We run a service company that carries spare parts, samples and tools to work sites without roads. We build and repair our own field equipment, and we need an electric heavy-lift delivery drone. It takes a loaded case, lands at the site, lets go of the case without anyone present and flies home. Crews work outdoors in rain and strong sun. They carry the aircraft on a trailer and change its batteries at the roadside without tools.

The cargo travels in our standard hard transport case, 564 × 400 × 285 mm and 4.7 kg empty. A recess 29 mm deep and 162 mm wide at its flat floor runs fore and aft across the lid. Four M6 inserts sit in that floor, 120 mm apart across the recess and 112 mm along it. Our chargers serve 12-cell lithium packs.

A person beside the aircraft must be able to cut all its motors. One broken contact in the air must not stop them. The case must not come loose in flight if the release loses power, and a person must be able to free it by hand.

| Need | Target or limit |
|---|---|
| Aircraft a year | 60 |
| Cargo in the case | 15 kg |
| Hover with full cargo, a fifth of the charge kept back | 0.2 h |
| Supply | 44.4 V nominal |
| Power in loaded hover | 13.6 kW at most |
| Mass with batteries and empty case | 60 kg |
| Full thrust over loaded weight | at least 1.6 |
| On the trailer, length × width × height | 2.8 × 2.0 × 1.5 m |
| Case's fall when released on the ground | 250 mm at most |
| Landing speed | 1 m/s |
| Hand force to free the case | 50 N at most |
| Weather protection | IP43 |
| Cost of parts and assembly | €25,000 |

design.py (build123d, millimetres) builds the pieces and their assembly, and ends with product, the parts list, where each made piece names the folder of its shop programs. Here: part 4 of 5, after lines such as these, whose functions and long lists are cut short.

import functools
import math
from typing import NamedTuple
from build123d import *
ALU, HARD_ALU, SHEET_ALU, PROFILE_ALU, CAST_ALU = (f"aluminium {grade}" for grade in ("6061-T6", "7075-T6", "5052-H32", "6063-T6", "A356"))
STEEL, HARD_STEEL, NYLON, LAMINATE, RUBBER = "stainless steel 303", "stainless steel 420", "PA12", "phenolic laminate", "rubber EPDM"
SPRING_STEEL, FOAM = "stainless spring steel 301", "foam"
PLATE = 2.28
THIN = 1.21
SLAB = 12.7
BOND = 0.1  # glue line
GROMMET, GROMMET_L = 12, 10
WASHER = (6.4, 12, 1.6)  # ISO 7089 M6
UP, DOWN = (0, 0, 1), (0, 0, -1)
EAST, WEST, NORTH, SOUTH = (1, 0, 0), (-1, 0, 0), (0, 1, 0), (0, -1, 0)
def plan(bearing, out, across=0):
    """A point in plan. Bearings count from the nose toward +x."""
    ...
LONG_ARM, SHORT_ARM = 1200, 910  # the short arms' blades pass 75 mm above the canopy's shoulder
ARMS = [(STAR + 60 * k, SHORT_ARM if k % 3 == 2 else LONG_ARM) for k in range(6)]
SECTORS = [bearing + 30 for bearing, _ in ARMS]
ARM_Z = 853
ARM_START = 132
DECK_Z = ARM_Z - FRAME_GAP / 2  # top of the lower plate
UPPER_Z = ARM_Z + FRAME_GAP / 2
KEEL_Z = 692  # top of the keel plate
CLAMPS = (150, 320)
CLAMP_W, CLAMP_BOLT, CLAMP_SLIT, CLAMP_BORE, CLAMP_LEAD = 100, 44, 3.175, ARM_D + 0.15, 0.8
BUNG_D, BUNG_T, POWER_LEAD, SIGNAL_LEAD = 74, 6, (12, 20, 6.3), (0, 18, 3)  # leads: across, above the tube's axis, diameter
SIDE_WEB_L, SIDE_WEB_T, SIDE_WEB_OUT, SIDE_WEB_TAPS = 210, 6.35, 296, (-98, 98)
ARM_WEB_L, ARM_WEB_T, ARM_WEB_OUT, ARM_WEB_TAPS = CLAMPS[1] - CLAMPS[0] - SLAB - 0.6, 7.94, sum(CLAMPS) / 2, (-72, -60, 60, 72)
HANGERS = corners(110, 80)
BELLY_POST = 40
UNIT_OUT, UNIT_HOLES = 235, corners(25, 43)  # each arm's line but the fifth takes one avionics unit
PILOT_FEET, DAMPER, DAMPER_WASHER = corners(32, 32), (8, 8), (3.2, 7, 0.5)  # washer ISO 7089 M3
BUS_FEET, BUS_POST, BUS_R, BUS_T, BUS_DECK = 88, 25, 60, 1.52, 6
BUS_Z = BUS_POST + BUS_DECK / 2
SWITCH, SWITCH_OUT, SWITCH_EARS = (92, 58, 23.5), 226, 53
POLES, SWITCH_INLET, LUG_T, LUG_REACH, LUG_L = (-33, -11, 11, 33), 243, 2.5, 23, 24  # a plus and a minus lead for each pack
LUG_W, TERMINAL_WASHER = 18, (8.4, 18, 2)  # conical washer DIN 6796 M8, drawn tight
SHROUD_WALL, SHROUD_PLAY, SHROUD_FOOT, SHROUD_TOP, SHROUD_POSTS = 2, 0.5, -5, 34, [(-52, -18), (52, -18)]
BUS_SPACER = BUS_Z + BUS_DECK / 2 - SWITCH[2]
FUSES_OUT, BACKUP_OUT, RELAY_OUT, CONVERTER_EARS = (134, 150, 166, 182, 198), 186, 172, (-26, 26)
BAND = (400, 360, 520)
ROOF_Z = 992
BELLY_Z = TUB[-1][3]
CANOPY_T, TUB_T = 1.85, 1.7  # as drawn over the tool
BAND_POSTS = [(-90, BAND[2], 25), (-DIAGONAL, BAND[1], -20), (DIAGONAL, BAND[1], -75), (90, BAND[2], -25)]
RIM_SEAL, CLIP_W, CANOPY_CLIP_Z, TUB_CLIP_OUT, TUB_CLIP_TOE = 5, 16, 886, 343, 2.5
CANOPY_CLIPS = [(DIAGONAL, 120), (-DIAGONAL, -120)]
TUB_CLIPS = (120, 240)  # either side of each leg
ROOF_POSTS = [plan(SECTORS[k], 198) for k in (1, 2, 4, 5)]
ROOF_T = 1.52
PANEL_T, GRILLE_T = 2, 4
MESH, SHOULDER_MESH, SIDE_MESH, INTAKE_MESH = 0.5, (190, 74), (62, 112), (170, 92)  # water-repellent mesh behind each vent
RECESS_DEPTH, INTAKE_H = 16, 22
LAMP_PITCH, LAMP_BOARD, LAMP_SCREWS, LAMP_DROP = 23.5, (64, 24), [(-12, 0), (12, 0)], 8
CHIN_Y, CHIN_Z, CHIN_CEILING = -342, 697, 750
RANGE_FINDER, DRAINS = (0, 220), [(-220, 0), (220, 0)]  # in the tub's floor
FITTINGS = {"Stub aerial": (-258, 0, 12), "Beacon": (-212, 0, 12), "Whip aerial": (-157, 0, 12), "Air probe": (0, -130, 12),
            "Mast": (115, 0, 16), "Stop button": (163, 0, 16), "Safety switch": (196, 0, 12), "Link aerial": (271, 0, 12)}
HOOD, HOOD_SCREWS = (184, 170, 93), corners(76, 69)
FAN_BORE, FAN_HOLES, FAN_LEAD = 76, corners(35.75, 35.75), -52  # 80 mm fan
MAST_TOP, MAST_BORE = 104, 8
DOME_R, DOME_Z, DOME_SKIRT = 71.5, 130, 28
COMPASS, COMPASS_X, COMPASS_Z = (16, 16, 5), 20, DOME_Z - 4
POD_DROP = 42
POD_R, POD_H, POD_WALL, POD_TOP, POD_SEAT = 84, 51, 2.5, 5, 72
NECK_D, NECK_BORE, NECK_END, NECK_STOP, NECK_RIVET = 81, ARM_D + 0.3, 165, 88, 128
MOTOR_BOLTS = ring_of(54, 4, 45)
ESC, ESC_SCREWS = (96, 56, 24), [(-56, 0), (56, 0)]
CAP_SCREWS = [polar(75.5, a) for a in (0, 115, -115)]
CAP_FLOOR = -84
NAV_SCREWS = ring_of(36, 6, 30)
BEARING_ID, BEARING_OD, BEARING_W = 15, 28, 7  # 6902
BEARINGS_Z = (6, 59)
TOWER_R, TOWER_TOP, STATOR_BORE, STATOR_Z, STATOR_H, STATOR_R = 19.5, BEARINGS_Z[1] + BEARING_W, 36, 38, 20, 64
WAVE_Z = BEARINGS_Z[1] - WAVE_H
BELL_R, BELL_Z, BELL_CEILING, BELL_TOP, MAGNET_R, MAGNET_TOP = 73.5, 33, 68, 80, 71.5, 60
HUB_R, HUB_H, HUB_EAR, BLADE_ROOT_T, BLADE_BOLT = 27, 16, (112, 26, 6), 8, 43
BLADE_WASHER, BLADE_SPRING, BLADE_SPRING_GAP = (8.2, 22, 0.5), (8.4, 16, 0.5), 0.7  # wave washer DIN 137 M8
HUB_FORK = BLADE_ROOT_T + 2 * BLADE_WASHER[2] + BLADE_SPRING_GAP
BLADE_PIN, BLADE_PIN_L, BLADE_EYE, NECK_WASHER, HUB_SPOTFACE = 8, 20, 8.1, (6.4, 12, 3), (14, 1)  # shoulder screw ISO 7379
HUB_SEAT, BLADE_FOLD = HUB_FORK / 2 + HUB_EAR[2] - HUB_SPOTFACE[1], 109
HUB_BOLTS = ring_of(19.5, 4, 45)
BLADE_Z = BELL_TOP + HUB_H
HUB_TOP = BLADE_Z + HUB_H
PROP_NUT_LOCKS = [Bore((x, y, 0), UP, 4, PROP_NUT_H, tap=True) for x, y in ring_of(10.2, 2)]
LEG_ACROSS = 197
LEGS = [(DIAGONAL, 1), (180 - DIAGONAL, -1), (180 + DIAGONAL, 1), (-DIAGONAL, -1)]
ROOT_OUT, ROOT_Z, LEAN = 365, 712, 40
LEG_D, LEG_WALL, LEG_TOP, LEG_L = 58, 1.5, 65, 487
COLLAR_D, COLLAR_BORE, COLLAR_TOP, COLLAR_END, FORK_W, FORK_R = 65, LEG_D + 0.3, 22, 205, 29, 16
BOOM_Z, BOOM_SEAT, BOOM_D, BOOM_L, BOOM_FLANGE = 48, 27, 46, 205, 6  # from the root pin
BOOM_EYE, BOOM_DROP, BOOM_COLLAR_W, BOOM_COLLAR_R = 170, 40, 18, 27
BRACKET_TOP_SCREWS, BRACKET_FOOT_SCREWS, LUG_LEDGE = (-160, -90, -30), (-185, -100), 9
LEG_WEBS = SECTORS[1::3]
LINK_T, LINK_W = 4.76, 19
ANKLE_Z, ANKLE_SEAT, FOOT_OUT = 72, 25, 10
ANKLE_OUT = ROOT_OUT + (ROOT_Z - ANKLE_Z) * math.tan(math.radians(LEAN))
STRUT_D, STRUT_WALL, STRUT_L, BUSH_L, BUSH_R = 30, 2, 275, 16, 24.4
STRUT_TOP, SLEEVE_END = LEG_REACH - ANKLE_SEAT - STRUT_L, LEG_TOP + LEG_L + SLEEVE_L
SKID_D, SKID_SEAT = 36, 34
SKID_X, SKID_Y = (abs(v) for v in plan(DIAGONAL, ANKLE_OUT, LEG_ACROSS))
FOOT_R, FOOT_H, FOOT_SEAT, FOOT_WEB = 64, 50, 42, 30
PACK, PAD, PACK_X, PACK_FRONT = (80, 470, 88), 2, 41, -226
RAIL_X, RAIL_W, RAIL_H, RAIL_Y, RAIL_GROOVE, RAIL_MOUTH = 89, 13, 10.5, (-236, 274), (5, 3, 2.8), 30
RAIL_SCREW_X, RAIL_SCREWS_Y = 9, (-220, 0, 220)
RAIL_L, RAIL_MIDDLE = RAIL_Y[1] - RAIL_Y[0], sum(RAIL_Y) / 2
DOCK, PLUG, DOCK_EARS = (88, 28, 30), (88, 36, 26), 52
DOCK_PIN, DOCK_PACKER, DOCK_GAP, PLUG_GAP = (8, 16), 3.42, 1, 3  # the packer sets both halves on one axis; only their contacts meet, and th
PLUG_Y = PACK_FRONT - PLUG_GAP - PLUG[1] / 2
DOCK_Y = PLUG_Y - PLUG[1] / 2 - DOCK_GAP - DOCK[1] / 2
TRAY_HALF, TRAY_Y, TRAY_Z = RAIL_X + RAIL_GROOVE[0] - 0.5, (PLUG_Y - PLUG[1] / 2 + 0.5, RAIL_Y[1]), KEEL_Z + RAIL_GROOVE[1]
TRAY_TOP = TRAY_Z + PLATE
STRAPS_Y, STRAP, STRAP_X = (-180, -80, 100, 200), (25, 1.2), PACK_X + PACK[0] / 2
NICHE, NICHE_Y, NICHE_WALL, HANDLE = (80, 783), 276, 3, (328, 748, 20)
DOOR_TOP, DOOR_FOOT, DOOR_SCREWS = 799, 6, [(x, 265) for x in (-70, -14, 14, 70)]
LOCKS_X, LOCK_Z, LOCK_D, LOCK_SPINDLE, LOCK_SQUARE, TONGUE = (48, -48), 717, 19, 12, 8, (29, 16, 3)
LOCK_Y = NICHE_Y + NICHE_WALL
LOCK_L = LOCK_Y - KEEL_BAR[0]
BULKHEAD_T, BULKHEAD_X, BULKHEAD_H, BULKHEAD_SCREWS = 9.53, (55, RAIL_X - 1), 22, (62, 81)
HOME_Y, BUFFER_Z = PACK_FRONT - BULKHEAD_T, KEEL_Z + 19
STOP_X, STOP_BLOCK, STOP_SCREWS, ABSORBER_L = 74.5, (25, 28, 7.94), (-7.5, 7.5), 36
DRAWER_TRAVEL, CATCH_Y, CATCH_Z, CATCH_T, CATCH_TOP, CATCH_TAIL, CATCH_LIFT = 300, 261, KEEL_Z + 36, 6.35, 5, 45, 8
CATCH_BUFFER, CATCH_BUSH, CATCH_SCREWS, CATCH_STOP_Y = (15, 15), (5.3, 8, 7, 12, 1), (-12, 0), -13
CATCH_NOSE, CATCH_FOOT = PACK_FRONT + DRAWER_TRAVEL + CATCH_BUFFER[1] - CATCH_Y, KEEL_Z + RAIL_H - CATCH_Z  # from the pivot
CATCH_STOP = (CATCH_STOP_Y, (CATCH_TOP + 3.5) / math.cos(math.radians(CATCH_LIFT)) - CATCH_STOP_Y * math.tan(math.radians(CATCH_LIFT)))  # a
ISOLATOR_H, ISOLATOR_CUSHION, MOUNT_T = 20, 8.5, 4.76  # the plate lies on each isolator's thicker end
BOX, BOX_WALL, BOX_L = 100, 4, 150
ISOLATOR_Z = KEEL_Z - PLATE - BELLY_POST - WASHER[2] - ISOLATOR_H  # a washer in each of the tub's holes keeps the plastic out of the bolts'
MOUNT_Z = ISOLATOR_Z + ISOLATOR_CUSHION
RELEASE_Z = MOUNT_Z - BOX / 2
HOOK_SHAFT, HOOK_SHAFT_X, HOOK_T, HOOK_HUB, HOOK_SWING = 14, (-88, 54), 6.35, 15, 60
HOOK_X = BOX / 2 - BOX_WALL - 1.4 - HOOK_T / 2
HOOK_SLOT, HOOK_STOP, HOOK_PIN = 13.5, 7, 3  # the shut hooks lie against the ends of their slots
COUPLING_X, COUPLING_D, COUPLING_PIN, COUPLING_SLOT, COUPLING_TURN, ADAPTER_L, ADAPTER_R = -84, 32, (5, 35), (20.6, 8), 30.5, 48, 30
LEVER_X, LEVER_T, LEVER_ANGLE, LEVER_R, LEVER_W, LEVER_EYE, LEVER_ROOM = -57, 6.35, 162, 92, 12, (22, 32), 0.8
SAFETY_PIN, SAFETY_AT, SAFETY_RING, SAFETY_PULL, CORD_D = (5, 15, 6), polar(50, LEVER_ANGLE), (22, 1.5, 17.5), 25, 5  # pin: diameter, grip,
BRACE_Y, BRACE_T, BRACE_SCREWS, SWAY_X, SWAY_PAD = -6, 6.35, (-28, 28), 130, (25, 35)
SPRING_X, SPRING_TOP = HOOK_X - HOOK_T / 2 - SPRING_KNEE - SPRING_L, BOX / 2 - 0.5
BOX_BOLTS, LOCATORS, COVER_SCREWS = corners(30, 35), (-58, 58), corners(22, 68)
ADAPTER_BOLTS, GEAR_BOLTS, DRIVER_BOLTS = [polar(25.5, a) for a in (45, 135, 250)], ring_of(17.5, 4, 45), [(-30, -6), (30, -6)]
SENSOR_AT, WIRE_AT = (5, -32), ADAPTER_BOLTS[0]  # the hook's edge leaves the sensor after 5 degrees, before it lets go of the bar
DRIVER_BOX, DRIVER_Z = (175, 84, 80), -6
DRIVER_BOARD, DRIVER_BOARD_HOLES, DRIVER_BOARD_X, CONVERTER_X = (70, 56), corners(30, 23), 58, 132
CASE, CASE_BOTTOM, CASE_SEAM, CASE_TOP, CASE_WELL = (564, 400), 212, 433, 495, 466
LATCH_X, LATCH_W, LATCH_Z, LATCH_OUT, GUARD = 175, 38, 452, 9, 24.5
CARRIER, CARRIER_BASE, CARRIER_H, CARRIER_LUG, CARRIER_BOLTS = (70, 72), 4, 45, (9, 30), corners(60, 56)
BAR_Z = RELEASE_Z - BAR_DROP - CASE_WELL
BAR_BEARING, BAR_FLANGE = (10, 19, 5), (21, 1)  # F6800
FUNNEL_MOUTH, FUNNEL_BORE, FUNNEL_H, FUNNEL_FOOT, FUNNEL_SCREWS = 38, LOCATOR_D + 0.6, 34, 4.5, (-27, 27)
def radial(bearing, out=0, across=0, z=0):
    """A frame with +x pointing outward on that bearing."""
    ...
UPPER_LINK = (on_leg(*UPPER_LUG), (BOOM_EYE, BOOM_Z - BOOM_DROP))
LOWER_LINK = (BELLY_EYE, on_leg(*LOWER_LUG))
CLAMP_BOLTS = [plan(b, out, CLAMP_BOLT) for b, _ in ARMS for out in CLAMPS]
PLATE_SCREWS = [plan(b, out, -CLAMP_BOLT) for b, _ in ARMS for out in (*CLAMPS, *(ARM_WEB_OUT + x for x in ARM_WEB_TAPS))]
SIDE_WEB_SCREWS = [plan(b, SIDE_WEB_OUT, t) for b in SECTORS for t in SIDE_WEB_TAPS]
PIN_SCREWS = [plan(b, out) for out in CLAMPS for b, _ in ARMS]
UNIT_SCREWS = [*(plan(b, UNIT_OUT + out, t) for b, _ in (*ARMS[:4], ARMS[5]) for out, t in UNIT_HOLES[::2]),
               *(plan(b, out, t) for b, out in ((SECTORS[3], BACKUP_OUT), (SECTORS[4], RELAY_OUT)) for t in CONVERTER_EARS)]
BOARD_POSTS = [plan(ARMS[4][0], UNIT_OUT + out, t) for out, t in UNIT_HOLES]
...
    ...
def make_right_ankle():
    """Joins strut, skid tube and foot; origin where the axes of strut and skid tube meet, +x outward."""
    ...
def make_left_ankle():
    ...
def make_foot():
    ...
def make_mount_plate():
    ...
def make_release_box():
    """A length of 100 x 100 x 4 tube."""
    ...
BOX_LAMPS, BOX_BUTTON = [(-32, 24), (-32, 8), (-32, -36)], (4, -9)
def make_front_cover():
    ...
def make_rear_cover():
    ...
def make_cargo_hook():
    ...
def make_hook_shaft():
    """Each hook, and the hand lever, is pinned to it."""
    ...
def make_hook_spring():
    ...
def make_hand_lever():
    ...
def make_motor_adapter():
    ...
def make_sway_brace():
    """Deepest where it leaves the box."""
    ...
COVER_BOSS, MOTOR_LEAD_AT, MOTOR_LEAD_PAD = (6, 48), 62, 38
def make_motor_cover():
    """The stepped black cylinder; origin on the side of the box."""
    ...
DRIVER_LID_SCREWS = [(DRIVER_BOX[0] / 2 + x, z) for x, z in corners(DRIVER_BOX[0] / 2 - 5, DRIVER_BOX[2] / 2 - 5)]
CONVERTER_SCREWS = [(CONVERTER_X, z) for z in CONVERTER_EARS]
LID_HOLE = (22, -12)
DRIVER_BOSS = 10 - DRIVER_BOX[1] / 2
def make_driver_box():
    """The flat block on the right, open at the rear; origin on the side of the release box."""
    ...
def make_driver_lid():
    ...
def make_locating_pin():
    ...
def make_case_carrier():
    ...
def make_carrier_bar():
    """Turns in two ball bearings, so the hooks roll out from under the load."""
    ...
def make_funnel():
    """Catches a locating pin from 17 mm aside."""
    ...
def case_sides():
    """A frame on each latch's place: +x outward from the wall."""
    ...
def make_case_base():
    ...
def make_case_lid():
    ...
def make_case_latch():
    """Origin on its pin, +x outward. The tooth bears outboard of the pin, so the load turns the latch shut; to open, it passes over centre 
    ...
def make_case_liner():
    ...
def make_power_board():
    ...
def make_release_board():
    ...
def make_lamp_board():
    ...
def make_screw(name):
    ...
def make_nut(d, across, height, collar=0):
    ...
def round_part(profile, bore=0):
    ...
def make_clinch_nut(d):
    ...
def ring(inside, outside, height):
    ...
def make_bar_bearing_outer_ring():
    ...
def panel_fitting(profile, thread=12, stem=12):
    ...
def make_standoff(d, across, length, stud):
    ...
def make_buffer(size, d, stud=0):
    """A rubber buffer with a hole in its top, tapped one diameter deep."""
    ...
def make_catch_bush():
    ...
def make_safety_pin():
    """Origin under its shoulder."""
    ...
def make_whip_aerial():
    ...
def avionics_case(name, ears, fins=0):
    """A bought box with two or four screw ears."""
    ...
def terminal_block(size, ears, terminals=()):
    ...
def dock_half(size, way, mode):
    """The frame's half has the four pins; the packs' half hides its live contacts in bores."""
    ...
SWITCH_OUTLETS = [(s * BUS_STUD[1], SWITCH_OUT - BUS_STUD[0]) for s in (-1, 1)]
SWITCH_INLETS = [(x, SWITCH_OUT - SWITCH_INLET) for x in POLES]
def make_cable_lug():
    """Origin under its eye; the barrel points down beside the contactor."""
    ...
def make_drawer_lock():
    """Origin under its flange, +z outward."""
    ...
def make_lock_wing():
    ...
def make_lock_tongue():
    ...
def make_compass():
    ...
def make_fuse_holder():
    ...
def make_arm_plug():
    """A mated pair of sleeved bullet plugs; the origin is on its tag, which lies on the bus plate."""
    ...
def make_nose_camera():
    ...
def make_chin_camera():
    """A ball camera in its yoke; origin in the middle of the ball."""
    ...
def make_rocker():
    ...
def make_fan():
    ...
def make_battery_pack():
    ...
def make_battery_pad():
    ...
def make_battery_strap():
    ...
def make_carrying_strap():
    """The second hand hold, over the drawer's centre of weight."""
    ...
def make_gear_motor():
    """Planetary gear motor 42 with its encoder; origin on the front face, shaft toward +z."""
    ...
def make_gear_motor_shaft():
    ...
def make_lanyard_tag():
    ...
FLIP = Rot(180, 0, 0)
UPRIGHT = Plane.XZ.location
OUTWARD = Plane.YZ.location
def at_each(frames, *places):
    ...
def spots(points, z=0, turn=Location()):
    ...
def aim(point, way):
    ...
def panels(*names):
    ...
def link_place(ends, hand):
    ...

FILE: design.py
def layout():
    arms = [radial(b) for b, _ in ARMS]
    pods = [radial(b, reach, 0, ARM_Z + POD_DROP) for b, reach in ARMS]
    rotors = [Pos(pod.position) * Rot(0, 0, angle) for pod, angle in zip(pods, (-15, 0, 0, 90, 0, 0))]
    tubes = at_each(arms, Pos(ARM_START, 0, ARM_Z) * OUTWARD)
    clamps = at_each(arms, *(Pos(out, 0, ARM_Z) * OUTWARD for out in CLAMPS))
    blades = [at_each([rotor], *(Rot(0, 0, a) * Pos(0, 0, BLADE_Z + BLADE_SPRING_GAP / 2) for a in (0, 180))) for rotor in rotors]
    pivots = at_each(rotors, *(Rot(0, 0, a) * Pos(BLADE_BOLT, 0, BLADE_Z) for a in (0, 180)))
    shoulders = at_each(pivots, Pos(0, 0, HUB_SEAT - BLADE_PIN_L))
    halves = [Location(), Rot(0, 0, 180)]
    sockets = [at_each(halves, wall(bearing, BAND[1] + BOND, across).location) for bearing, across, _ in SOCKETS]
    noses = at_each(halves, wall(0, BAND[0] + BOND).location)
    under_deck, over_upper, under_keel, under_roof = DECK_Z - PLATE, UPPER_Z + PLATE, KEEL_Z - PLATE, ROOF_Z - CANOPY_T - ROOF_T
    units = [radial(b, UNIT_OUT, 0, over_upper) for b, _ in ARMS]
    roots = [radial(b, ROOT_OUT, hand * LEG_ACROSS, ROOT_Z) for b, hand in LEGS]
    hands = [hand for _, hand in LEGS]
    planes, legs = at_each(roots, UPRIGHT), at_each(roots, Rot(0, -LEAN, 0))
    booms = at_each(roots, Pos(BOOM_SEAT, 0, BOOM_Z) * OUTWARD)
    struts = at_each(legs, Pos(0, 0, -STRUT_TOP))
    ankles = [radial(b, ANKLE_OUT, hand * LEG_ACROSS, ANKLE_Z) for b, hand in LEGS]
    feet = at_each(ankles, Pos(FOOT_OUT, 0, -ANKLE_Z))
    roof = {name: [Pos(x, y, ROOF_Z)] for name, (x, y, _) in FITTINGS.items()}
    mast = roof["Mast"][0]
    recesses, switches, lamps = panels("arming recess", "service recess"), panels("switch panel"), panels("lamps")
    release = Pos(0, 0, RELEASE_Z)
    shaft = release * Plane((0, 0, 0), NORTH, EAST).location * Rot(0, 0, -90)
    adapter = release * Plane((-BOX / 2, 0, 0), DOWN, WEST).location
    gearbox = shaft * Pos(0, 0, -BOX / 2 - ADAPTER_L)
    covers = [release * wall(b, BOX_L / 2, 0, 0).location for b in (0, 180)]
    driver = release * Pos(BOX / 2, 0, DRIVER_Z)
    inside = driver * Plane((0, DRIVER_BOSS, 0), EAST, NORTH).location
    lid = driver * Plane((0, DRIVER_BOX[1] / 2, 0), EAST, NORTH).location
    carrier = Pos(0, 0, CASE_WELL)
    bar = carrier * aim((0, 0, BAR_Z), EAST)
    bar_bearings = at_each([bar], *(side * Pos(0, 0, CARRIER[0] + BAR_FLANGE[1] - BAR_BEARING[2]) for side in (Location(), FLIP)))
    funnels = at_each([carrier], *spots([(0, y) for y in LOCATORS], CARRIER_BASE))
    packs = [(s * PACK_X, PACK_FRONT + PACK[1] / 2) for s in (-1, 1)]
    locks = [Plane((x, LOCK_Y, LOCK_Z), DOWN, NORTH).location for x in LOCKS_X]
    stop_blocks = [Pos(s * STOP_X, HOME_Y, KEEL_Z) for s in (1, -1)]
    catch_x = RAIL_X + RAIL_SCREW_X - CATCH_T / 2  # the posts' inner faces
    catch_bushes = [aim((s * catch_x, CATCH_Y, CATCH_Z), (-s, 0, 0)) for s in (1, -1)]
    catches = [Pos(s * (catch_x - CATCH_BUSH[2] / 2), CATCH_Y, CATCH_Z) * OUTWARD for s in (1, -1)]
    brace = release * Pos(0, BRACE_Y, -BOX / 2 - BRACE_T)
    pads = at_each([brace], *spots([(-SWAY_X, 0), (SWAY_X, 0)]))
    contactor = radial(SECTORS[0], SWITCH_OUT, 0, DECK_Z) * Rot(0, 0, 90)
    lugs = at_each([contactor], *spots(SWITCH_INLETS, SWITCH[2]))
    minus, plus = at_each([contactor], *spots(SWITCH_OUTLETS, SWITCH[2]))
    terminals = [*at_each(lugs, Pos(0, 0, LUG_T)), minus * Pos(0, 0, BUS_T), plus * Pos(0, 0, BUS_SPACER + BUS_T)]
    clips = [(b + turn, t) for turn in (0, 180) for b, t in CANOPY_CLIPS]
    webs = {b: wall(b, SIDE_WEB_OUT - SIDE_WEB_T / 2).location for b in SECTORS}
    return {
        "Lower plate": [Pos(0, 0, under_deck)],
        "Upper plate": [Pos(0, 0, UPPER_Z)],
        "Keel plate": [Pos(0, 0, under_keel)],
        "Small clinch nut": spots([hole.at[:2] for hole in UPPER_PLATE_HOLES], UPPER_Z, FLIP),
        "Clinch nut": [Pos(*hole.at[:2], z) * FLIP for holes, z in ((LOWER_PLATE_HOLES, under_deck), (KEEL_HOLES, under_keel), (TRAY_HOLES, TRAY_Z)) for hole in holes],
        "Side web": [webs[b] for b in SECTORS if b not in LEG_WEBS],
        "Leg web": [webs[b] for b in LEG_WEBS],
        "Arm web": at_each(arms, Pos(ARM_WEB_OUT, ARM_WEB_T / 2 - CLAMP_BOLT, ARM_Z) * UPRIGHT),
        "Arm clamp": clamps,
        "Plate screw": spots(CLAMP_BOLTS + PLATE_SCREWS, under_deck, FLIP) + spots(PLATE_SCREWS, over_upper),
        "Side web screw": spots(SIDE_WEB_SCREWS, under_deck, FLIP) + spots(SIDE_WEB_SCREWS, over_upper),
        "Clamp bolt": spots(CLAMP_BOLTS, over_upper),
        "Arm pin screw": spots(PIN_SCREWS, over_upper),
        "Hanger": spots(HANGERS, KEEL_Z),
        "Frame screw": spots(HANGERS + leg_points(BRACKET_TOP_SCREWS), DECK_Z),
        "Belly post": spots(HANGERS, under_keel, FLIP),
        "Band post": [radial(*place, DECK_Z) for place in BAND_POST_PLACES],
        "Post screw": spots([plan(*place) for place in BAND_POST_PLACES], under_deck, FLIP),
        "Side band": at_each(halves, Pos(0, 0, ARM_Z)),
        "Band screw": at_each(halves, *(wall(*post).location for post in BAND_POSTS)) + [wall(b, BAND[1], t, CANOPY_CLIP_Z).location for b, t in clips],
        "Near socket": sockets[0],
        "Square socket": sockets[1],
        "Slanted socket": sockets[2],
        "Camera bezel": noses,
        "Stereo camera": noses,
        "Camera screw": at_each(noses, *spots(NOSE_SCREWS, -NOSE_DEPTH - 2, FLIP)),
        "Bus carrier": [radial(SECTORS[0], z=DECK_Z + BUS_POST)],
        "Bus post": spots(BUS_SCREWS, DECK_Z),
        "Bus screw": spots(BUS_SCREWS, DECK_Z + BUS_POST + BUS_DECK),
        "Bus plate": [radial(SECTORS[0], z=DECK_Z + BUS_Z) * side * Pos(0, 0, BUS_DECK / 2) for side in (FLIP, Location())],
        "Arm plug": [arm * Pos(BUS_R + 0.2, 0, DECK_Z + BUS_Z) * side * Pos(0, 0, BUS_DECK / 2 + BUS_T) for side in (FLIP, Location()) for arm in arms],
        "Power switch": [contactor],
        "Bus spacer": [plus],
        "Cable lug": lugs,
        "Terminal washer": terminals,
        "Terminal screw": at_each(terminals[:-1], Pos(0, 0, TERMINAL_WASHER[2])),
        "Long terminal screw": at_each(terminals[-1:], Pos(0, 0, TERMINAL_WASHER[2])),
        "Terminal shroud": [contactor],
        "Terminal cover": [contactor * Pos(0, 0, SHROUD_TOP)],
        "Shroud screw": spots(SHROUD_SCREWS, under_deck, FLIP) + spots(SHROUD_SCREWS, DECK_Z + SHROUD_TOP + SHROUD_WALL),
        "Supply fuse": [radial(SECTORS[0], out, 0, over_upper) for out in FUSES_OUT],
        "Deck screw": spots(SWITCH_SCREWS, DECK_Z + 4),
        "Drawer rail": [Pos(RAIL_X, RAIL_MIDDLE, KEEL_Z), Pos(-RAIL_X, RAIL_MIDDLE, KEEL_Z) * Rot(0, 0, 180)],
        "Rail screw": spots(RAIL_SCREWS, under_keel, FLIP),
        "Stop block": at_each(stop_blocks, Pos(0, -STOP_BLOCK[2] / 2, 0) * UPRIGHT),
        "Stop block screw": spots(STOP_FEET, under_keel, FLIP),
        "Shock absorber": at_each(stop_blocks, aim((0, 0, BUFFER_Z - KEEL_Z), SOUTH)),
        "Absorber nut": at_each(stop_blocks, aim((0, -STOP_BLOCK[2], BUFFER_Z - KEEL_Z), SOUTH)),
        "Catch post": [Pos(s * (RAIL_X + RAIL_SCREW_X), CATCH_Y, CATCH_Z) * OUTWARD for s in (1, -1)],
        "Catch post screw": spots(CATCH_FEET, under_keel, FLIP),
        "Drawer catch": catches,
        "Catch buffer": at_each(catches, aim((CATCH_NOSE, BUFFER_Z - CATCH_Z, 0), WEST)),
        "Catch bush": catch_bushes,
        "Catch pivot screw": at_each(catch_bushes, Pos(0, 0, CATCH_BUSH[2] + CATCH_BUSH[4])),
        "Catch stop screw": [Pos(0, *CATCH_STOP) * bush for bush in catch_bushes],
        "Dock packer": [Pos(0, DOCK_Y, KEEL_Z)],
        "Dock socket": [Pos(0, DOCK_Y, KEEL_Z + DOCK_PACKER)],
        "Socket screw": spots([hole.at[:2] for hole in KEEL_HOLES], KEEL_Z + DOCK_PACKER + 4),
        "Dock screw": spots(PLUG_SCREWS, TRAY_TOP + 4),
        "Battery tray": [Pos(0, 0, TRAY_Z)],
        "Pack bulkhead": [Pos(0, HOME_Y + BULKHEAD_T / 2, TRAY_TOP) * half * UPRIGHT for half in halves],
        "Bulkhead screw": spots(BULKHEAD_FEET, TRAY_Z, FLIP),
        "Dock plug": [Pos(0, PLUG_Y, TRAY_TOP)],
        "Battery pad": spots(packs, TRAY_TOP),
        "Battery pack": spots(packs, TRAY_TOP + PAD),
        "Battery strap": [Pos(0, y, TRAY_TOP) for y in STRAPS_Y],
        "Carrying strap": [Pos(0, 0, TRAY_TOP + PAD + PACK[2] + STRAP[1])],
        "Battery door": [Location()],
        "Door screw": spots(DOOR_SCREWS, TRAY_TOP + DOOR_FOOT),
        "Drawer lock": locks,
        "Lock wing": locks,
        "Lock nut": at_each(locks, Pos(0, 0, -NICHE_WALL) * FLIP),
        "Lock tongue": locks,
        "Tongue screw": at_each(locks, Pos(0, 0, -LOCK_L - TONGUE[2]) * FLIP),
        "Flight controller damper": spots(PILOT_FEET, over_upper),
        "Flight controller": [Pos(0, 0, over_upper + DAMPER[1])],
        "Companion computer": units[:1],
        "CAN hub": units[1:2],
        "Radio": units[3:4],
        "Satellite receiver": units[2:3],
        "Stop receiver": units[5:],
        "Backup converter": [radial(SECTORS[3], BACKUP_OUT, 0, over_upper)],
        "Hold relay": [radial(SECTORS[4], RELAY_OUT, 0, over_upper)],
        "Unit screw": spots(UNIT_SCREWS, over_upper + 3),
        "Damper washer": spots(PILOT_FEET, over_upper + DAMPER[1] + 3),
        "Damper screw": spots(PILOT_FEET, over_upper + DAMPER[1] + 3 + DAMPER_WASHER[2]),
        "Power board screw": spots(BOARD_POSTS, over_upper + 9.6),
        "Board standoff": at_each(units[4:5], *spots(UNIT_HOLES)),
        "Power board": at_each(units[4:5], Pos(0, 0, 8)),
        "Roof post": spots(ROOF_POSTS, over_upper),
        "Roof post screw": spots(ROOF_POSTS, UPPER_Z, FLIP) + spots(ROOF_POSTS, ROOF_Z),
        "Canopy": [Location()],
        "Canopy seal": [Location()],
        "Canopy clip": [radial(b, 0, t) for b, t in clips],
        "Clip insert": [wall(b, BAND[1] - THIN, t, CANOPY_CLIP_Z).location for b, t in clips],
        "Roof plate": [Pos(0, 0, under_roof)],
        "Shoulder vent": panels("shoulder vent", "rear shoulder vent"),
        "Shoulder mesh": panels("shoulder vent", "rear shoulder vent"),
        "Shoulder recess": recesses,
        "Arming plug": at_each(recesses[:1], Pos(0, 0, -RECESS_DEPTH)),
        "Service socket": at_each(recesses[1:], Pos(0, 0, -RECESS_DEPTH)) + at_each(switches, *spots(PANEL_FITTINGS, PANEL_T)),
        "Lamp bezel": lamps,
        "Lamp lens": at_each(lamps, *spots([(k * LAMP_PITCH, 0) for k in (-1, 0, 1)], PANEL_T)),
        "Lamp board": at_each(lamps, Pos(0, 0, -LAMP_DROP - 1.6)),
        "Board screw": at_each(lamps, *spots(LAMP_SCREWS, -LAMP_DROP - 1.6, FLIP)),
        "Driver screw": at_each([inside], *spots([(DRIVER_BOARD_X + x, y) for x, y in DRIVER_BOARD_HOLES], 1.6), *spots(CONVERTER_SCREWS, 3)),
        **roof,
        "Panel nut": [*(Pos(x, y, under_roof) * FLIP for x, y, d in FITTINGS.values() if d == 12), *at_each(recesses, Pos(0, 0, -RECESS_DEPTH - PANEL_T) * FLIP),
                      *at_each(switches, *spots(PANEL_FITTINGS, 0, FLIP)), Pos(*RANGE_FINDER, BELLY_Z + TUB_T), covers[0] * Pos(*BOX_BUTTON) * FLIP],
        "Large panel nut": [Pos(x, y, under_roof) * FLIP for x, y, d in FITTINGS.values() if d == 16],
        "Dome base": [mast * Pos(0, 0, MAST_TOP)],
        "Satellite aerial": [mast * Pos(0, 0, DOME_Z + 2)],
        "Compass": [mast * Pos(COMPASS_X, 0, COMPASS_Z)],
        "Dome": [mast * Pos(0, 0, DOME_Z + 1.5)],
        "Grommet": [Pos(0, FAN_LEAD, ROOF_Z), Pos(0, LOCATORS[1], MOUNT_Z + MOUNT_T), release * aim((BOX / 2 - BOX_WALL, *WIRE_AT), WEST)],
        "Fan": [Pos(0, 0, ROOF_Z)],
        "Fan mesh": [Pos(0, 0, under_roof) * FLIP],
        "Fan screw": spots(FAN_HOLES, under_roof, FLIP),
        "Fan nut": spots(FAN_HOLES, ROOF_Z + 25),
        "Fan hood": [Pos(0, 0, ROOF_Z)],
        "Hood screw": spots(HOOD_SCREWS, under_roof, FLIP),
        "Tub": [Location()],
        "Tub seal": [Location()],
        "Tub clip": [radial(b, 0, hand * t) for b, hand in LEGS for t in TUB_CLIPS],
        "Tub screw": spots(TUB_SCREWS, DECK_Z),
        "Range finder": spots([RANGE_FINDER], BELLY_Z, FLIP),
        "Vent patch": spots(DRAINS, BELLY_Z + TUB_T) + [release * aim((BOX / 2 + DRIVER_BOX[0], y, z), EAST) for y, z in DRIVER_BOLTS],
        "Intake": panels("intake", "rear intake"),
        "Side vent": panels("side vent", "rear side vent"),
        "Intake mesh": at_each(panels("intake", "rear intake"), Pos(0, 0, INTAKE_H - PANEL_T - MESH)),
        "Side mesh": panels("side vent", "rear side vent"),
        "Switch panel": switches,
        "Master switch": at_each(switches, Pos(*ROCKER_AT, PANEL_T)),
        "Chin bay": [Location()],
        "Chin camera": [Pos(0, CHIN_Y, CHIN_Z)],
        "Chin screw": spots([(x, CHIN_Y + y) for x, y in CHIN_SCREWS], CHIN_CEILING + PANEL_T),

        "Long arm tube": [t for t, (_, reach) in zip(tubes, ARMS) if reach == LONG_ARM],
        "Short arm tube": [t for t, (_, reach) in zip(tubes, ARMS) if reach == SHORT_ARM],
        "Root ring": clamps,
        "Arm bung": at_each(pods, Pos(-NECK_STOP - BUNG_T, 0, -POD_DROP) * OUTWARD),
        "Pod": pods,
        "Pod rivet": at_each(pods, Pos(-NECK_RIVET, 0, -POD_DROP - NECK_D / 2) * FLIP),
        "Speed controller": at_each(pods, Pos(0, 0, -POD_TOP)),
        "Controller screw": at_each(pods, *spots(ESC_SCREWS, -POD_TOP - 3, FLIP)),
        "Pod cap": pods,
        "Pod cap screw": at_each(pods, *spots(CAP_SCREWS, -POD_H - 3, FLIP)),
        "Navigation lamp": at_each(pods, Pos(0, 0, CAP_FLOOR)),
        "Lamp screw": at_each(pods, *spots(NAV_SCREWS, CAP_FLOOR - 2.5, FLIP)),
        "Motor base": pods,
        "Motor screw": at_each(pods, *spots(MOTOR_BOLTS, -POD_TOP, FLIP)),
        "Motor stator": pods,
        "Bearing outer ring": at_each(pods, *(Pos(0, 0, z) for z in BEARINGS_Z)),
        "Bearing inner ring": at_each(rotors, *(Pos(0, 0, z) for z in BEARINGS_Z)),
        "Wave washer": at_each(pods, Pos(0, 0, WAVE_Z)),
        "Bearing spacer": at_each(rotors, Pos(0, 0, BEARINGS_Z[0] + BEARING_W)),
        "Bell shim": at_each(rotors, Pos(0, 0, TOWER_TOP)),
        "Motor shaft": rotors,
        "Motor bell": rotors,
        "Motor magnet ring": rotors,
        "Hub half": at_each(rotors, Pos(0, 0, BLADE_Z) * FLIP, Pos(0, 0, BLADE_Z)),
        "Hub screw": at_each(rotors, *spots(HUB_BOLTS, HUB_TOP)),
        "Propeller nut": at_each(rotors, Pos(0, 0, HUB_TOP)),
        "Nut set screw": at_each(rotors, *spots([hole.at[:2] for hole in PROP_NUT_LOCKS], HUB_TOP + 8)),
        "Propeller blade CCW": sum(blades[0::2], []),
        "Propeller blade CW": sum(blades[1::2], []),
        "Blade washer": at_each(pivots, Pos(0, 0, HUB_FORK / 2) * FLIP, Pos(0, 0, BLADE_SPRING_GAP - HUB_FORK / 2)),
        "Blade spring": at_each(pivots, Pos(0, 0, -HUB_FORK / 2)),
        "Blade bolt": shoulders,
        "Neck washer": at_each(shoulders, FLIP),
        "Blade nut": at_each(shoulders, FLIP * Pos(0, 0, NECK_WASHER[2])),

        "Leg bracket": planes,
        "Belly lug": planes,
        "Lug screw": spots(leg_points(BRACKET_FOOT_SCREWS), under_keel - LUG_LEDGE, FLIP),
        "Boom root": booms,
        "Boom screw": at_each(booms, Pos(0, 0, BOOM_FLANGE)),
        "Boom tube": at_each(booms, Pos(0, 0, BOOM_FLANGE)),
        "Boom collar": at_each(booms, Pos(0, 0, BOOM_EYE - BOOM_SEAT)),
        "Boom cap": at_each(booms, Pos(0, 0, BOOM_FLANGE + BOOM_L)),
        "Leg collar": legs,
        "Leg boot": legs,
        "Root bolt": at_each(planes, Pos(0, 0, FORK_W / 2)),
        "Root nut": at_each(planes, Pos(0, 0, -FORK_W / 2) * FLIP),
        "Upper link": [plane * link_place(UPPER_LINK, hand) for plane, hand in zip(planes, hands)],
        "Lower link": [plane * link_place(LOWER_LINK, hand) for plane, hand in zip(planes, hands)],
        "Link screw": [plane * aim((x, y, hand * (SLAB / 2 + LINK_T)), (0, 0, hand)) for plane, hand in zip(planes, hands) for x, y in UPPER_LINK + LOWER_LINK],
        "Leg tube": at_each(legs, Pos(0, 0, -LEG_TOP - LEG_L)),
        "Leg sleeve": at_each(legs, Pos(0, 0, -SLEEVE_END)),
        "Leg strut": struts,
        "Strut bush": at_each(struts, Pos(0, 0, -BUSH_L)),
        "Right ankle": ankles[0::2],
        "Left ankle": ankles[1::2],
        "Skid tube": [aim((s * SKID_X, SKID_SEAT - SKID_Y, ANKLE_Z), NORTH) for s in (1, -1)],
        "Foot insert": at_each(feet, Pos(0, 0, FOOT_WEB) * FLIP),
        "Foot": feet,
        "Large washer": at_each(feet, Pos(0, 0, FOOT_WEB) * FLIP) + spots(HANGERS, ISOLATOR_Z, FLIP),
        "Foot screw": at_each(feet, Pos(0, 0, FOOT_WEB - 2) * FLIP),

        "Belly washer": spots(HANGERS, ISOLATOR_Z + ISOLATOR_H),
        "Cargo isolator": spots(HANGERS, ISOLATOR_Z),
        "Isolator screw": spots(HANGERS, ISOLATOR_Z - 2, FLIP),
        "Mount plate": [Pos(0, 0, MOUNT_Z)],
        "Release box": [release],
        "Box screw": spots(BOX_BOLTS, MOUNT_Z + MOUNT_T),
        "Hook bush": [release * aim((s * (BOX / 2 - BOX_WALL), 0, 0), (-s, 0, 0)) for s in (-1, 1)],
        "Hook shaft": [shaft],
        "Cargo hook": [release * Pos(s * HOOK_X - HOOK_T / 2, 0, 0) * OUTWARD for s in (-1, 1)],
        "Hook pin": [release * aim((s * HOOK_X, -HOOK_HUB, 0), SOUTH) for s in (-1, 1)] + [release * Pos(LEVER_X, 0, HOOK_HUB)],
        "Hook spring": [release * Pos(SPRING_X, 0, 0) * OUTWARD],
        "Hand lever": [release * Pos(LEVER_X, 0, 0) * OUTWARD],
        "Safety pin": [release * Plane((LEVER_X - LEVER_T / 2, *SAFETY_AT), SOUTH, WEST).location],
        "Sway brace": [brace],
        "Brace screw": at_each([brace], *spots([(x, 0) for x in BRACE_SCREWS], 0, FLIP)),
        "Pad washer": at_each(pads, FLIP),
        "Sway pad": at_each(pads, Pos(0, 0, -WASHER[2] - SWAY_PAD[1])),
        "Pad screw": at_each(pads, Pos(0, 0, BRACE_T)),
        "Coupling pin": [release * aim((COUPLING_X, -COUPLING_PIN[1] / 2, 0), SOUTH)],
        "Motor adapter": [adapter],
        "Adapter screw": [release * aim((BOX_WALL - BOX / 2, y, z), EAST) for y, z in ADAPTER_BOLTS],
        "Release gear motor": [gearbox],
        "Release gear motor shaft": [gearbox],
        "Gear motor screw": at_each([gearbox], *spots(GEAR_BOLTS, 4)),
        "Motor cover": [adapter],
        "Motor cover screw": [adapter * aim((s * 33, 0, 20), (s, 0, 0)) for s in (-1, 1)],
        "Locating pin": [release * Pos(0, y, -BOX / 2) for y in LOCATORS],
        "Locating pin screw": [release * Pos(0, y, BOX_WALL - BOX / 2) for y in LOCATORS],
        "Hook sensor": [release * aim((BOX / 2 - BOX_WALL, *SENSOR_AT), EAST)],
        "Sensor nut": [release * aim((BOX / 2 + 4, *SENSOR_AT), EAST)],
        "Front cover": covers[:1],
        "Rear cover": covers[1:],
        "Cover screw": spots(COVER_SCREWS, RELEASE_Z - BOX / 2, FLIP) + at_each([lid], *spots(DRIVER_LID_SCREWS, PANEL_T)),
        "Release button": [covers[0] * Pos(*BOX_BUTTON, 3)],
        "Pilot lamp": at_each(covers[:1], *spots(BOX_LAMPS, 3)),
        "Driver box": [driver],
        "Driver box screw": [release * aim((BOX / 2 + 4, y, z), EAST) for y, z in DRIVER_BOLTS],
        "Release board": [inside * Pos(DRIVER_BOARD_X, 0)],
        "Release converter": [inside * Pos(CONVERTER_X, 0)],
        "Driver lid": [lid],
        "Split grommet": [lid * Pos(*LID_HOLE, PANEL_T), adapter * aim((0, -MOTOR_LEAD_PAD, MOTOR_LEAD_AT), SOUTH)],
        "Lanyard tag": [Pos(-102, -CASE[1] / 2 - 16, 494) * UPRIGHT],

        "Case lid": [Location()],
        "Case base": [Location()],
        "Case liner": [Location()],
        "Case latch": at_each(case_sides(), Pos(LATCH_OUT, 0, LATCH_Z)),
        "Case carrier": [carrier],
        "Carrier bar": [bar],
        "Bar bearing outer ring": bar_bearings,
        "Bar bearing inner ring": bar_bearings,
        "Funnel": funnels,
        "Funnel screw": at_each(funnels, *spots([(x, 0) for x in FUNNEL_SCREWS], FUNNEL_FOOT)),
        "Carrier bolt": spots(CARRIER_BOLTS, CASE_WELL + CARRIER_BASE),
    }

SCREWS = {
    "Plate screw": "ISO7380 M5x12", "Side web screw": "ISO7380 M4x12", "Clamp bolt": "ISO4762 M5x60", "Arm pin screw": "ISO7380 M4x12", "Frame screw": "ISO7380 M6x12", "Post screw": "ISO7380 M4x8", "Band screw": "ISO7380 M4x8",
    "Camera screw": "TAPPING 2.9x9.5", "Deck screw": "ISO7380 M4x10", "Bus screw": "ISO7380 M4x12", "Rail screw": "ISO7380 M4x12", "Dock screw": "ISO7380 M4x8", "Door screw": "ISO7380 M4x10",
    "Terminal screw": "ISO7380 M8x16", "Long terminal screw": "ISO7380 M8x20", "Shroud screw": "TAPPING 2.9x9.5", "Tongue screw": "ISO7380 M5x12", "Tub screw": "TAPPING 2.9x13",
    "Socket screw": "ISO7380 M4x12", "Stop block screw": "ISO7380 M4x10", "Bulkhead screw": "ISO7380 M4x10", "Catch post screw": "ISO7380 M4x20", "Catch pivot screw": "ISO7380 M5x16",
    "Catch stop screw": "ISO4762 M4x8", "Damper screw": "ISO7380 M3x6", "Brace screw": "ISO7380 M4x12", "Pad screw": "ISO7380 M6x12",
    "Unit screw": "ISO7380 M3x8", "Power board screw": "ISO7380 M3x6", "Roof post screw": "ISO7380 M4x12", "Board screw": "TAPPING 2.9x9.5", "Driver screw": "TAPPING 2.9x9.5", "Fan screw": "ISO7380 M4x35", "Hood screw": "TAPPING 2.9x13",
    "Chin screw": "ISO7380 M3x8", "Controller screw": "ISO7380 M4x8", "Pod cap screw": "ISO7380 M4x12", "Lamp screw": "TAPPING 2.9x9.5", "Motor screw": "ISO4762 M5x12",
    "Hub screw": "ISO4762 M4x40", "Nut set screw": "ISO4026 M4x8", "Lug screw": "ISO7380 M6x20", "Boom screw": "ISO4762 M8x20", "Root bolt": "ISO7380 M8x40",
    "Link screw": "ISO7380 M8x16", "Foot screw": "ISO7380 M6x12", "Isolator screw": "ISO7380 M6x35", "Box screw": "ISO4762 M4x10",
    "Adapter screw": "ISO7380 M4x10", "Gear motor screw": "ISO4762 M4x10", "Motor cover screw": "ISO7380 M4x8",
    "Locating pin screw": "ISO7380 M6x12", "Cover screw": "TAPPING 2.9x13", "Driver box screw": "ISO7380 M4x8", "Funnel screw": "ISO7380 M4x8", "Carrier bolt": "ISO7380 M6x16",
}

if __name__ == "__main__":
    PLACES = layout()

    def copies(name, piece=None):
        piece = piece or make_screw(SCREWS[name])
        return [place * piece for place in PLACES[name]]

    assembly = Compound(children=[
        *copies("Lower plate", make_lower_plate()),  # Lower plate
        *copies("Upper plate", make_upper_plate()),  # Upper plate
        *copies("Keel plate", make_keel_plate()),  # Keel plate
        *copies("Small clinch nut", make_clinch_nut(3)),  # Small clinch nut
        *copies("Clinch nut", make_clinch_nut(4)),  # Clinch nut
        *copies("Side web", make_side_web()),  # Side web
        *copies("Leg web", make_leg_web()),  # Leg web
        *copies("Arm web", make_arm_web()),  # Arm web
        *copies("Arm clamp", make_arm_clamp()),  # Arm clamp
        *copies("Plate screw"),  # Plate screw
        *copies("Side web screw"),  # Side web screw
        *copies("Clamp bolt"),  # Clamp bolt
        *copies("Arm pin screw"),  # Arm pin screw
        *copies("Hanger", make_hanger()),  # Hanger
        *copies("Frame screw"),  # Frame screw
        *copies("Belly post", make_standoff(6, 10, BELLY_POST, 12)),  # Belly post
        *copies("Band post", make_band_post()),  # Band post
        *copies("Post screw"),  # Post screw
        *copies("Side band", make_side_band()),  # Side band
        *copies("Band screw"),  # Band screw
        *copies("Near socket", make_near_socket()),  # Near socket
        *copies("Square socket", make_square_socket()),  # Square socket
        *copies("Slanted socket", make_slanted_socket()),  # Slanted socket
        *copies("Camera bezel", make_camera_bezel()),  # Camera bezel
        *copies("Stereo camera", make_nose_camera()),  # Stereo camera
        *copies("Camera screw"),  # Camera screw
        *copies("Bus carrier", make_bus_carrier()),  # Bus carrier
        *copies("Bus post", make_standoff(4, 7, BUS_POST, 8)),  # Bus post
        *copies("Bus screw"),  # Bus screw
        *copies("Bus plate", make_bus_plate()),  # Bus plate
        *copies("Arm plug", make_arm_plug()),  # Arm plug
        *copies("Power switch", terminal_block(SWITCH, SWITCH_EARS, SWITCH_OUTLETS + SWITCH_INLETS)),  # Power switch
        *copies("Bus spacer", ring(8.5, 18, BUS_SPACER)),  # Bus spacer
        *copies("Cable lug", make_cable_lug()),  # Cable lug
        *copies("Terminal washer", ring(*TERMINAL_WASHER)),  # Terminal washer
        *copies("Terminal screw"),  # Terminal screw
        *copies("Long terminal screw"),  # Long terminal screw
        *copies("Terminal shroud", make_terminal_shroud()),  # Terminal shroud
        *copies("Terminal cover", make_terminal_cover()),  # Terminal cover
        *copies("Shroud screw"),  # Shroud screw
        *copies("Supply fuse", make_fuse_holder()),  # Supply fuse
        *copies("Deck screw"),  # Deck screw
        *copies("Drawer rail", make_drawer_rail()),  # Drawer rail
        *copies("Rail screw"),  # Rail screw
        *copies("Stop block", make_stop_block()),  # Stop block
        *copies("Stop block screw"),  # Stop block screw
        *copies("Shock absorber", round_part([(1.25, 0), (1.25, 1), (4, 1), (4, ABSORBER_L)])),  # Shock absorber
        *copies("Absorber nut", make_nut(8, 13, 4)),  # Absorber nut
        *copies("Catch post", make_catch_post()),  # Catch post
        *copies("Catch post screw"),  # Catch post screw
        *copies("Drawer catch", make_drawer_catch()),  # Drawer catch
        *copies("Catch buffer", make_buffer(CATCH_BUFFER, 4, 10)),  # Catch buffer
        *copies("Catch bush", make_catch_bush()),  # Catch bush
        *copies("Catch pivot screw"),  # Catch pivot screw
        *copies("Catch stop screw"),  # Catch stop screw
        *copies("Dock packer", make_dock_packer()),  # Dock packer
        *copies("Dock socket", dock_half(DOCK, 1, Mode.ADD)),  # Dock socket
        *copies("Socket screw"),  # Socket screw
        *copies("Dock screw"),  # Dock screw
        *copies("Battery tray", make_battery_tray()),  # Battery tray
        *copies("Pack bulkhead", make_pack_bulkhead()),  # Pack bulkhead
        *copies("Bulkhead screw"),  # Bulkhead screw
        *copies("Dock plug", dock_half(PLUG, -1, Mode.SUBTRACT)),  # Dock plug
        *copies("Battery pad", make_battery_pad()),  # Battery pad
        *copies("Battery pack", make_battery_pack()),  # Battery pack
        *copies("Battery strap", make_battery_strap()),  # Battery strap
        *copies("Carrying strap", make_carrying_strap()),  # Carrying strap
        *copies("Battery door", make_battery_door()),  # Battery door
        *copies("Door screw"),  # Door screw
        *copies("Drawer lock", make_drawer_lock()),  # Drawer lock
        *copies("Lock wing", make_lock_wing()),  # Lock wing
        *copies("Lock nut", make_nut(LOCK_D, 24, 4)),  # Lock nut
        *copies("Lock tongue", make_lock_tongue()),  # Lock tongue
        *copies("Tongue screw"),  # Tongue screw
        *copies("Flight controller damper", make_buffer(DAMPER, 3, 4)),  # Flight controller damper
        *copies("Flight controller", avionics_case("Flight controller", PILOT_FEET)),  # Flight controller
        *copies("Companion computer", avionics_case("Companion computer", UNIT_HOLES[::2], 11)),  # Companion computer
        *copies("CAN hub", avionics_case("CAN hub", UNIT_HOLES[::2])),  # CAN hub
        *copies("Radio", avionics_case("Radio", UNIT_HOLES[::2], 11)),  # Radio
        *copies("Satellite receiver", avionics_case("Satellite receiver", UNIT_HOLES[::2])),  # Satellite receiver
        *copies("Stop receiver", avionics_case("Stop receiver", UNIT_HOLES[::2])),  # Stop receiver
        *copies("Backup converter", avionics_case("Backup converter", [(0, y) for y in CONVERTER_EARS])),  # Backup converter
        *copies("Hold relay", avionics_case("Hold relay", [(0, y) for y in CONVERTER_EARS])),  # Hold relay
        *copies("Unit screw"),  # Unit screw
        *copies("Damper washer", ring(*DAMPER_WASHER)),  # Damper washer
        *copies("Damper screw"),  # Damper screw
        *copies("Power board screw"),  # Power board screw
        *copies("Board standoff", make_standoff(3, 5.5, 8, 6)),  # Board standoff
        *copies("Power board", make_power_board()),  # Power board
        *copies("Roof post", make_roof_post()),  # Roof post
        *copies("Roof post screw"),  # Roof post screw
        *copies("Canopy", make_canopy()),  # Canopy
        *copies("Canopy seal", make_canopy_seal()),  # Canopy seal
        *copies("Canopy clip", make_canopy_clip()),  # Canopy clip
        *copies("Clip insert", round_part([(2.5, -6), (2.5, 0)], 4)),  # Clip insert
        *copies("Roof plate", make_roof_plate()),  # Roof plate
        *copies("Shoulder vent", make_shoulder_vent()),  # Shoulder vent
        *copies("Shoulder mesh", make_mesh(SHOULDER_MESH)),  # Shoulder mesh
        *copies("Shoulder recess", make_shoulder_recess()),  # Shoulder recess
        *copies("Arming plug", panel_fitting([(13, 0), (13, 6), (19, 7), (19, 14), (15, 18)], stem=9)),  # Arming plug
        *copies("Service socket", panel_fitting([(11, 0), (11, 2), (9, 2), (9, 9), (8, 10)], stem=9)),  # Service socket
        *copies("Lamp bezel", make_lamp_bezel()),  # Lamp bezel
        *copies("Lamp lens", round_part([(5, -3), (5, 0), (7, 0), (6.5, 1.5), (3, 2.5)])),  # Lamp lens
        *copies("Lamp board", make_lamp_board()),  # Lamp board
        *copies("Board screw"),  # Board screw
        *copies("Driver screw"),  # Driver screw
        *copies("Stub aerial", panel_fitting([(13.5, 0), (13.5, 94), (12.5, 95)])),  # Stub aerial
        *copies("Beacon", panel_fitting([(14, 0), (14, 8), (12, 8), (12, 80), (16.5, 82), (16.5, 86)])),  # Beacon
        *copies("Whip aerial", make_whip_aerial()),  # Whip aerial
        *copies("Air probe", panel_fitting([(11, 0), (11, 5), (6, 7), (6, 21)])),  # Air probe
        *copies("Mast", make_mast()),  # Mast
        *copies("Stop button", panel_fitting([(14, 0), (14, 8), (10, 8), (10, 27), (16.5, 27), (16.5, 53), (15, 55)], 16, 30)),  # Stop button
        *copies("Safety switch", panel_fitting([(11, 0), (11, 18), (14.5, 19), (14.5, 25), (13, 26)])),  # Safety switch
        *copies("Link aerial", panel_fitting([(8, 0), (8, 4), (3, 6), (3, 19), (8, 20), (8, 54), (7, 55)])),  # Link aerial
        *copies("Panel nut", make_nut(12, 15, 2.5)),  # Panel nut
        *copies("Large panel nut", make_nut(16, 19, 2.5)),  # Large panel nut
        *copies("Dome base", make_dome_base()),  # Dome base
        *copies("Satellite aerial", round_part([(60, 0), (60, 3), (45, 3), (45, 18), (22, 18), (22, 60)])),  # Satellite aerial
        *copies("Compass", make_compass()),  # Compass
        *copies("Dome", make_dome()),  # Dome
        *copies("Grommet", round_part([(GROMMET / 2 + 0.15, -GROMMET_L), (GROMMET / 2 + 0.15, 0), (8, 0), (8, 1.5)], 9.5)),  # Grommet
        *copies("Fan", make_fan()),  # Fan
        *copies("Fan mesh", round_part([(FAN_BORE / 2 + 5, 0), (FAN_BORE / 2 + 5, MESH)])),  # Fan mesh
        *copies("Fan screw"),  # Fan screw
        *copies("Fan nut", make_nut(4, 7, 3.2, 1.8)),  # Fan nut
        *copies("Fan hood", make_fan_hood()),  # Fan hood
        *copies("Hood screw"),  # Hood screw
        *copies("Tub", make_tub()),  # Tub
        *copies("Tub seal", make_tub_seal()),  # Tub seal
        *copies("Tub clip", make_tub_clip()),  # Tub clip
        *copies("Tub screw"),  # Tub screw
        *copies("Range finder", panel_fitting([(11, 0), (11, 7), (9, 9)])),  # Range finder
        *copies("Vent patch", round_part([(6, 0), (6, MESH)])),  # Vent patch
        *copies("Intake", make_intake()),  # Intake
        *copies("Side vent", make_side_vent()),  # Side vent
        *copies("Intake mesh", make_mesh(INTAKE_MESH)),  # Intake mesh
        *copies("Side mesh", make_mesh(SIDE_MESH)),  # Side mesh
        *copies("Switch panel", make_switch_panel()),  # Switch panel
        *copies("Master switch", make_rocker()),  # Master switch
        *copies("Chin bay", make_chin_bay()),  # Chin bay
        *copies("Chin camera", make_chin_camera()),  # Chin camera
        *copies("Chin screw"),  # Chin screw
        *copies("Long arm tube", arm_tube(LONG_ARM)),  # Long arm tube
        *copies("Short arm tube", arm_tube(SHORT_ARM)),  # Short arm tube
        *copies("Root ring", make_root_ring()),  # Root ring
        *copies("Arm bung", make_arm_bung()),  # Arm bung
        *copies("Pod", make_pod()),  # Pod
        *copies("Pod rivet", round_part([(2.8, -7.5), (2.8, -4.3), (2, -4.3), (2, 0), (4, 0), (3, 1.3)])),  # Pod rivet
        *copies("Speed controller", make_speed_controller()),  # Speed controller
        *copies("Controller screw"),  # Controller screw
        *copies("Pod cap", make_pod_cap()),  # Pod cap
        *copies("Pod cap screw"),  # Pod cap screw
        *copies("Navigation lamp", make_navigation_lamp()),  # Navigation lamp
        *copies("Lamp screw"),  # Lamp screw
        *copies("Motor base", make_motor_base()),  # Motor base
        *copies("Motor screw"),  # Motor screw
        *copies("Motor stator", make_stator()),  # Motor stator
        *copies("Bearing outer ring", ring(19.3, BEARING_OD, BEARING_W)),  # Bearing outer ring
        *copies("Bearing inner ring", ring(BEARING_ID, 19.2, BEARING_W)),  # Bearing inner ring
        *copies("Wave washer", make_wave_washer()),  # Wave washer
        *copies("Bearing spacer", make_bearing_spacer()),  # Bearing spacer
        *copies("Bell shim", ring(15.1, 19, BELL_CEILING - TOWER_TOP)),  # Bell shim
        *copies("Motor shaft", make_motor_shaft()),  # Motor shaft
        *copies("Motor bell", make_motor_bell()),  # Motor bell
        *copies("Motor magnet ring", make_magnet_ring()),  # Motor magnet ring
        *copies("Hub half", make_hub_half()),  # Hub half
        *copies("Hub screw"),  # Hub screw
        *copies("Propeller nut", make_propeller_nut()),  # Propeller nut
        *copies("Nut set screw"),  # Nut set screw
        *copies("Propeller blade CCW", make_blade_ccw()),  # Propeller blade CCW
        *copies("Propeller blade CW", make_blade_cw()),  # Propeller blade CW
        *copies("Blade washer", ring(*BLADE_WASHER)),  # Blade washer
        *copies("Blade spring", ring(*BLADE_SPRING)),  # Blade spring
        *copies("Blade bolt", make_blade_bolt()),  # Blade bolt
        *copies("Neck washer", ring(*NECK_WASHER)),  # Neck washer
        *copies("Blade nut", make_nut(6, 10, 5, 1)),  # Blade nut
        *copies("Leg bracket", make_leg_bracket()),  # Leg bracket
        *copies("Belly lug", make_belly_lug()),  # Belly lug
        *copies("Lug screw"),  # Lug screw
        *copies("Boom root", make_boom_root()),  # Boom root
        *copies("Boom screw"),  # Boom screw
        *copies("Boom tube", tube(BOOM_D, 2, BOOM_L)),  # Boom tube
        *copies("Boom collar", make_boom_collar()),  # Boom collar
        *copies("Boom cap", make_boom_cap()),  # Boom cap
        *copies("Leg collar", make_leg_collar()),  # Leg collar
        *copies("Leg boot", make_leg_boot()),  # Leg boot
        *copies("Root bolt"),  # Root bolt
        *copies("Root nut", make_nut(8, 13, 6.8, 2.4)),  # Root nut
        *copies("Upper link", make_upper_link()),  # Upper link
        *copies("Lower link", make_lower_link()),  # Lower link
        *copies("Link screw"),  # Link screw
        *copies("Leg tube", tube(LEG_D, LEG_WALL, LEG_L)),  # Leg tube
        *copies("Leg sleeve", make_leg_sleeve()),  # Leg sleeve
        *copies("Leg strut", make_leg_strut()),  # Leg strut
        *copies("Strut bush", make_strut_bush()),  # Strut bush
        *copies("Right ankle", make_right_ankle()),  # Right ankle
        *copies("Left ankle", make_left_ankle()),  # Left ankle
        *copies("Skid tube", tube(SKID_D, 1, 2 * (SKID_Y - SKID_SEAT))),  # Skid tube
        *copies("Foot insert", round_part([(3.5, -12), (3.5, 0)], 6)),  # Foot insert
        *copies("Foot", make_foot()),  # Foot
        *copies("Large washer", ring(6.6, 22, 2)),  # Large washer
        *copies("Foot screw"),  # Foot screw
        *copies("Belly washer", ring(*WASHER)),  # Belly washer
        *copies("Cargo isolator", round_part([(12, 0), (12, ISOLATOR_CUSHION), (8, ISOLATOR_CUSHION), (8, ISOLATOR_CUSHION + MOUNT_T), (12, ISOLATOR_CUSHION + MOUNT_T), (12, ISOLATOR_H)], 6.2)),  # Cargo isolator
        *copies("Isolator screw"),  # Isolator screw
        *copies("Mount plate", make_mount_plate()),  # Mount plate
        *copies("Release box", make_release_box()),  # Release box
        *copies("Box screw"),  # Box screw
        *copies("Hook bush", round_part([(8.02, -7), (8.02, 0), (11, 0), (11, 1)], HOOK_SHAFT + 0.04)),  # Hook bush
        *copies("Hook shaft", make_hook_shaft()),  # Hook shaft
        *copies("Cargo hook", make_cargo_hook()),  # Cargo hook
        *copies("Hook pin", round_part([(HOOK_PIN / 2, -2 * HOOK_HUB), (HOOK_PIN / 2, 0)])),  # Hook pin
        *copies("Hook spring", make_hook_spring()),  # Hook spring
        *copies("Hand lever", make_hand_lever()),  # Hand lever
        *copies("Safety pin", make_safety_pin()),  # Safety pin
        *copies("Sway brace", make_sway_brace()),  # Sway brace
        *copies("Brace screw"),  # Brace screw
        *copies("Pad washer", ring(*WASHER)),  # Pad washer
        *copies("Sway pad", make_buffer(SWAY_PAD, 6)),  # Sway pad
        *copies("Pad screw"),  # Pad screw
        *copies("Coupling pin", round_part([(COUPLING_PIN[0] / 2, -COUPLING_PIN[1]), (COUPLING_PIN[0] / 2, 0)])),  # Coupling pin
        *copies("Motor adapter", make_motor_adapter()),  # Motor adapter
        *copies("Adapter screw"),  # Adapter screw
        *copies("Release gear motor", make_gear_motor()),  # Release gear motor
        *copies("Release gear motor shaft", make_gear_motor_shaft()),  # Release gear motor shaft
        *copies("Gear motor screw"),  # Gear motor screw
        *copies("Motor cover", make_motor_cover()),  # Motor cover
        *copies("Motor cover screw"),  # Motor cover screw
        *copies("Locating pin", make_locating_pin()),  # Locating pin
        *copies("Locating pin screw"),  # Locating pin screw
        *copies("Hook sensor", round_part([(4, 0), (4, 22), (2, 22), (2, 26)])),  # Hook sensor
        *copies("Sensor nut", make_nut(8, 13, 4)),  # Sensor nut
        *copies("Front cover", make_front_cover()),  # Front cover
        *copies("Rear cover", make_rear_cover()),  # Rear cover
        *copies("Cover screw"),  # Cover screw
        *copies("Release button", panel_fitting([(11, 0), (10, 2), (7, 2), (7, 3)], stem=16)),  # Release button
        *copies("Pilot lamp", round_part([(5, -14), (5, 0), (7, 0), (6.5, 1.5), (3, 2.5)])),  # Pilot lamp
        *copies("Driver box", make_driver_box()),  # Driver box
        *copies("Driver box screw"),  # Driver box screw
        *copies("Release board", make_release_board()),  # Release board
        *copies("Release converter", avionics_case("Release converter", [(0, y) for y in CONVERTER_EARS])),  # Release converter
        *copies("Driver lid", make_driver_lid()),  # Driver lid
        *copies("Split grommet", round_part([(GROMMET / 2 + 0.15, -3), (GROMMET / 2 + 0.15, 0), (8, 0), (8, 1.5)], 3.2)),  # Split grommet
        *copies("Lanyard tag", make_lanyard_tag()),  # Lanyard tag
        *copies("Case lid", make_case_lid()),  # Case lid
        *copies("Case base", make_case_base()),  # Case base
        *copies("Case liner", make_case_liner()),  # Case liner
        *copies("Case latch", make_case_latch()),  # Case latch
        *copies("Case carrier", make_case_carrier()),  # Case carrier
        *copies("Carrier bar", make_carrier_bar()),  # Carrier bar
        *copies("Bar bearing outer ring", make_bar_bearing_outer_ring()),  # Bar bearing outer ring
        *copies("Bar bearing inner ring", ring(BAR_BEARING[0], 12.9, BAR_BEARING[2])),  # Bar bearing inner ring
        *copies("Funnel", make_funnel()),  # Funnel
        *copies("Funnel screw"),  # Funnel screw
        *copies("Carrier bolt"),  # Carrier bolt
    ])

    GREY, DARK, BLACK, METAL, CARBON = "#55565c paint", "#2c2d30 paint", "#17181a paint", "#46474b paint", "#26272a plastic"
    MADE = {
        (HARD_ALU, DARK): ["Lower plate", "Upper plate", "Keel plate", "Side web", "Leg web", "Arm web", "Battery tray", "Mount plate", "Upper link", "Lower link", "Hub half",
                           "Root ring", "Pack bulkhead", "Stop block", "Drawer catch", "Catch post", "Dock packer", "Hand lever", "Sway brace"],
        (ALU, BLACK): ["Arm clamp", "Hanger", "Band post", "Roof post", "Leg bracket", "Belly lug", "Boom root", "Boom collar", "Release box", "Motor adapter", "Case carrier"],
        (ALU, DARK): ["Motor base", "Mast", "Locating pin"],
        (ALU, METAL): ["Motor bell", "Leg sleeve"],
        (ALU, "aluminium"): ["Bearing spacer"],
        (HARD_ALU, METAL): ["Leg strut"],
        (HARD_ALU, "#7a3a34 paint"): ["Propeller nut"],
        (PROFILE_ALU, "aluminium"): ["Drawer rail"],
        (SHEET_ALU, GREY): ["Side band"],
        (HARD_ALU, "aluminium"): ["Roof plate"],
        (CAST_ALU, GREY): ["Pod"],
        (CAST_ALU, DARK): ["Leg collar"],
        ("copper", "tin"): ["Bus plate"],
        (STEEL, "stainless steel"): ["Motor shaft", "Hook shaft"],
        (HARD_STEEL, "stainless steel"): ["Cargo hook", "Carrier bar"],
        (SPRING_STEEL, "stainless steel"): ["Hook spring"],
        ("ASA", "#55565c plastic"): ["Canopy", "Tub"],
        ("ASA", "#5a5b60 plastic"): ["Pod cap", "Boom cap"],
        (NYLON, GREY): ["Battery door"],
        (NYLON, METAL): ["Intake", "Chin bay", "Dome", "Right ankle", "Left ankle", "Camera bezel", "Fan hood"],
        (NYLON, DARK): ["Shoulder vent", "Side vent", "Lamp bezel", "Switch panel", "Front cover", "Rear cover", "Driver box", "Driver lid"],
        (NYLON, BLACK): ["Near socket", "Square socket", "Slanted socket", "Shoulder recess", "Dome base", "Motor cover", "Funnel"],
        (NYLON, "grey plastic"): ["Canopy clip", "Tub clip", "Terminal shroud", "Terminal cover"],
        (FOAM, "black foam"): ["Arm bung"],
        (LAMINATE, "brown plastic"): ["Strut bush", "Bus carrier"],
        (RUBBER, "#3c3c3e rubber"): ["Foot"],
        ("FR4", "green"): ["Power board", "Release board", "Lamp board"],
    }

    def unit(name, grams, finish="black plastic", material="plastic", **more):
        return {"bought": name, "grams": grams, "finish": finish, "material": material, **more}

    def thread(male, d, pitch, z0, z1, x=0, y=0):
        return {"male": male, "d": d, "pitch": pitch, "from": [x, y, z0], "to": [x, y, z1]}

    def stem(d=12, length=12):
        return [thread(True, d, 1, 0, -length)]
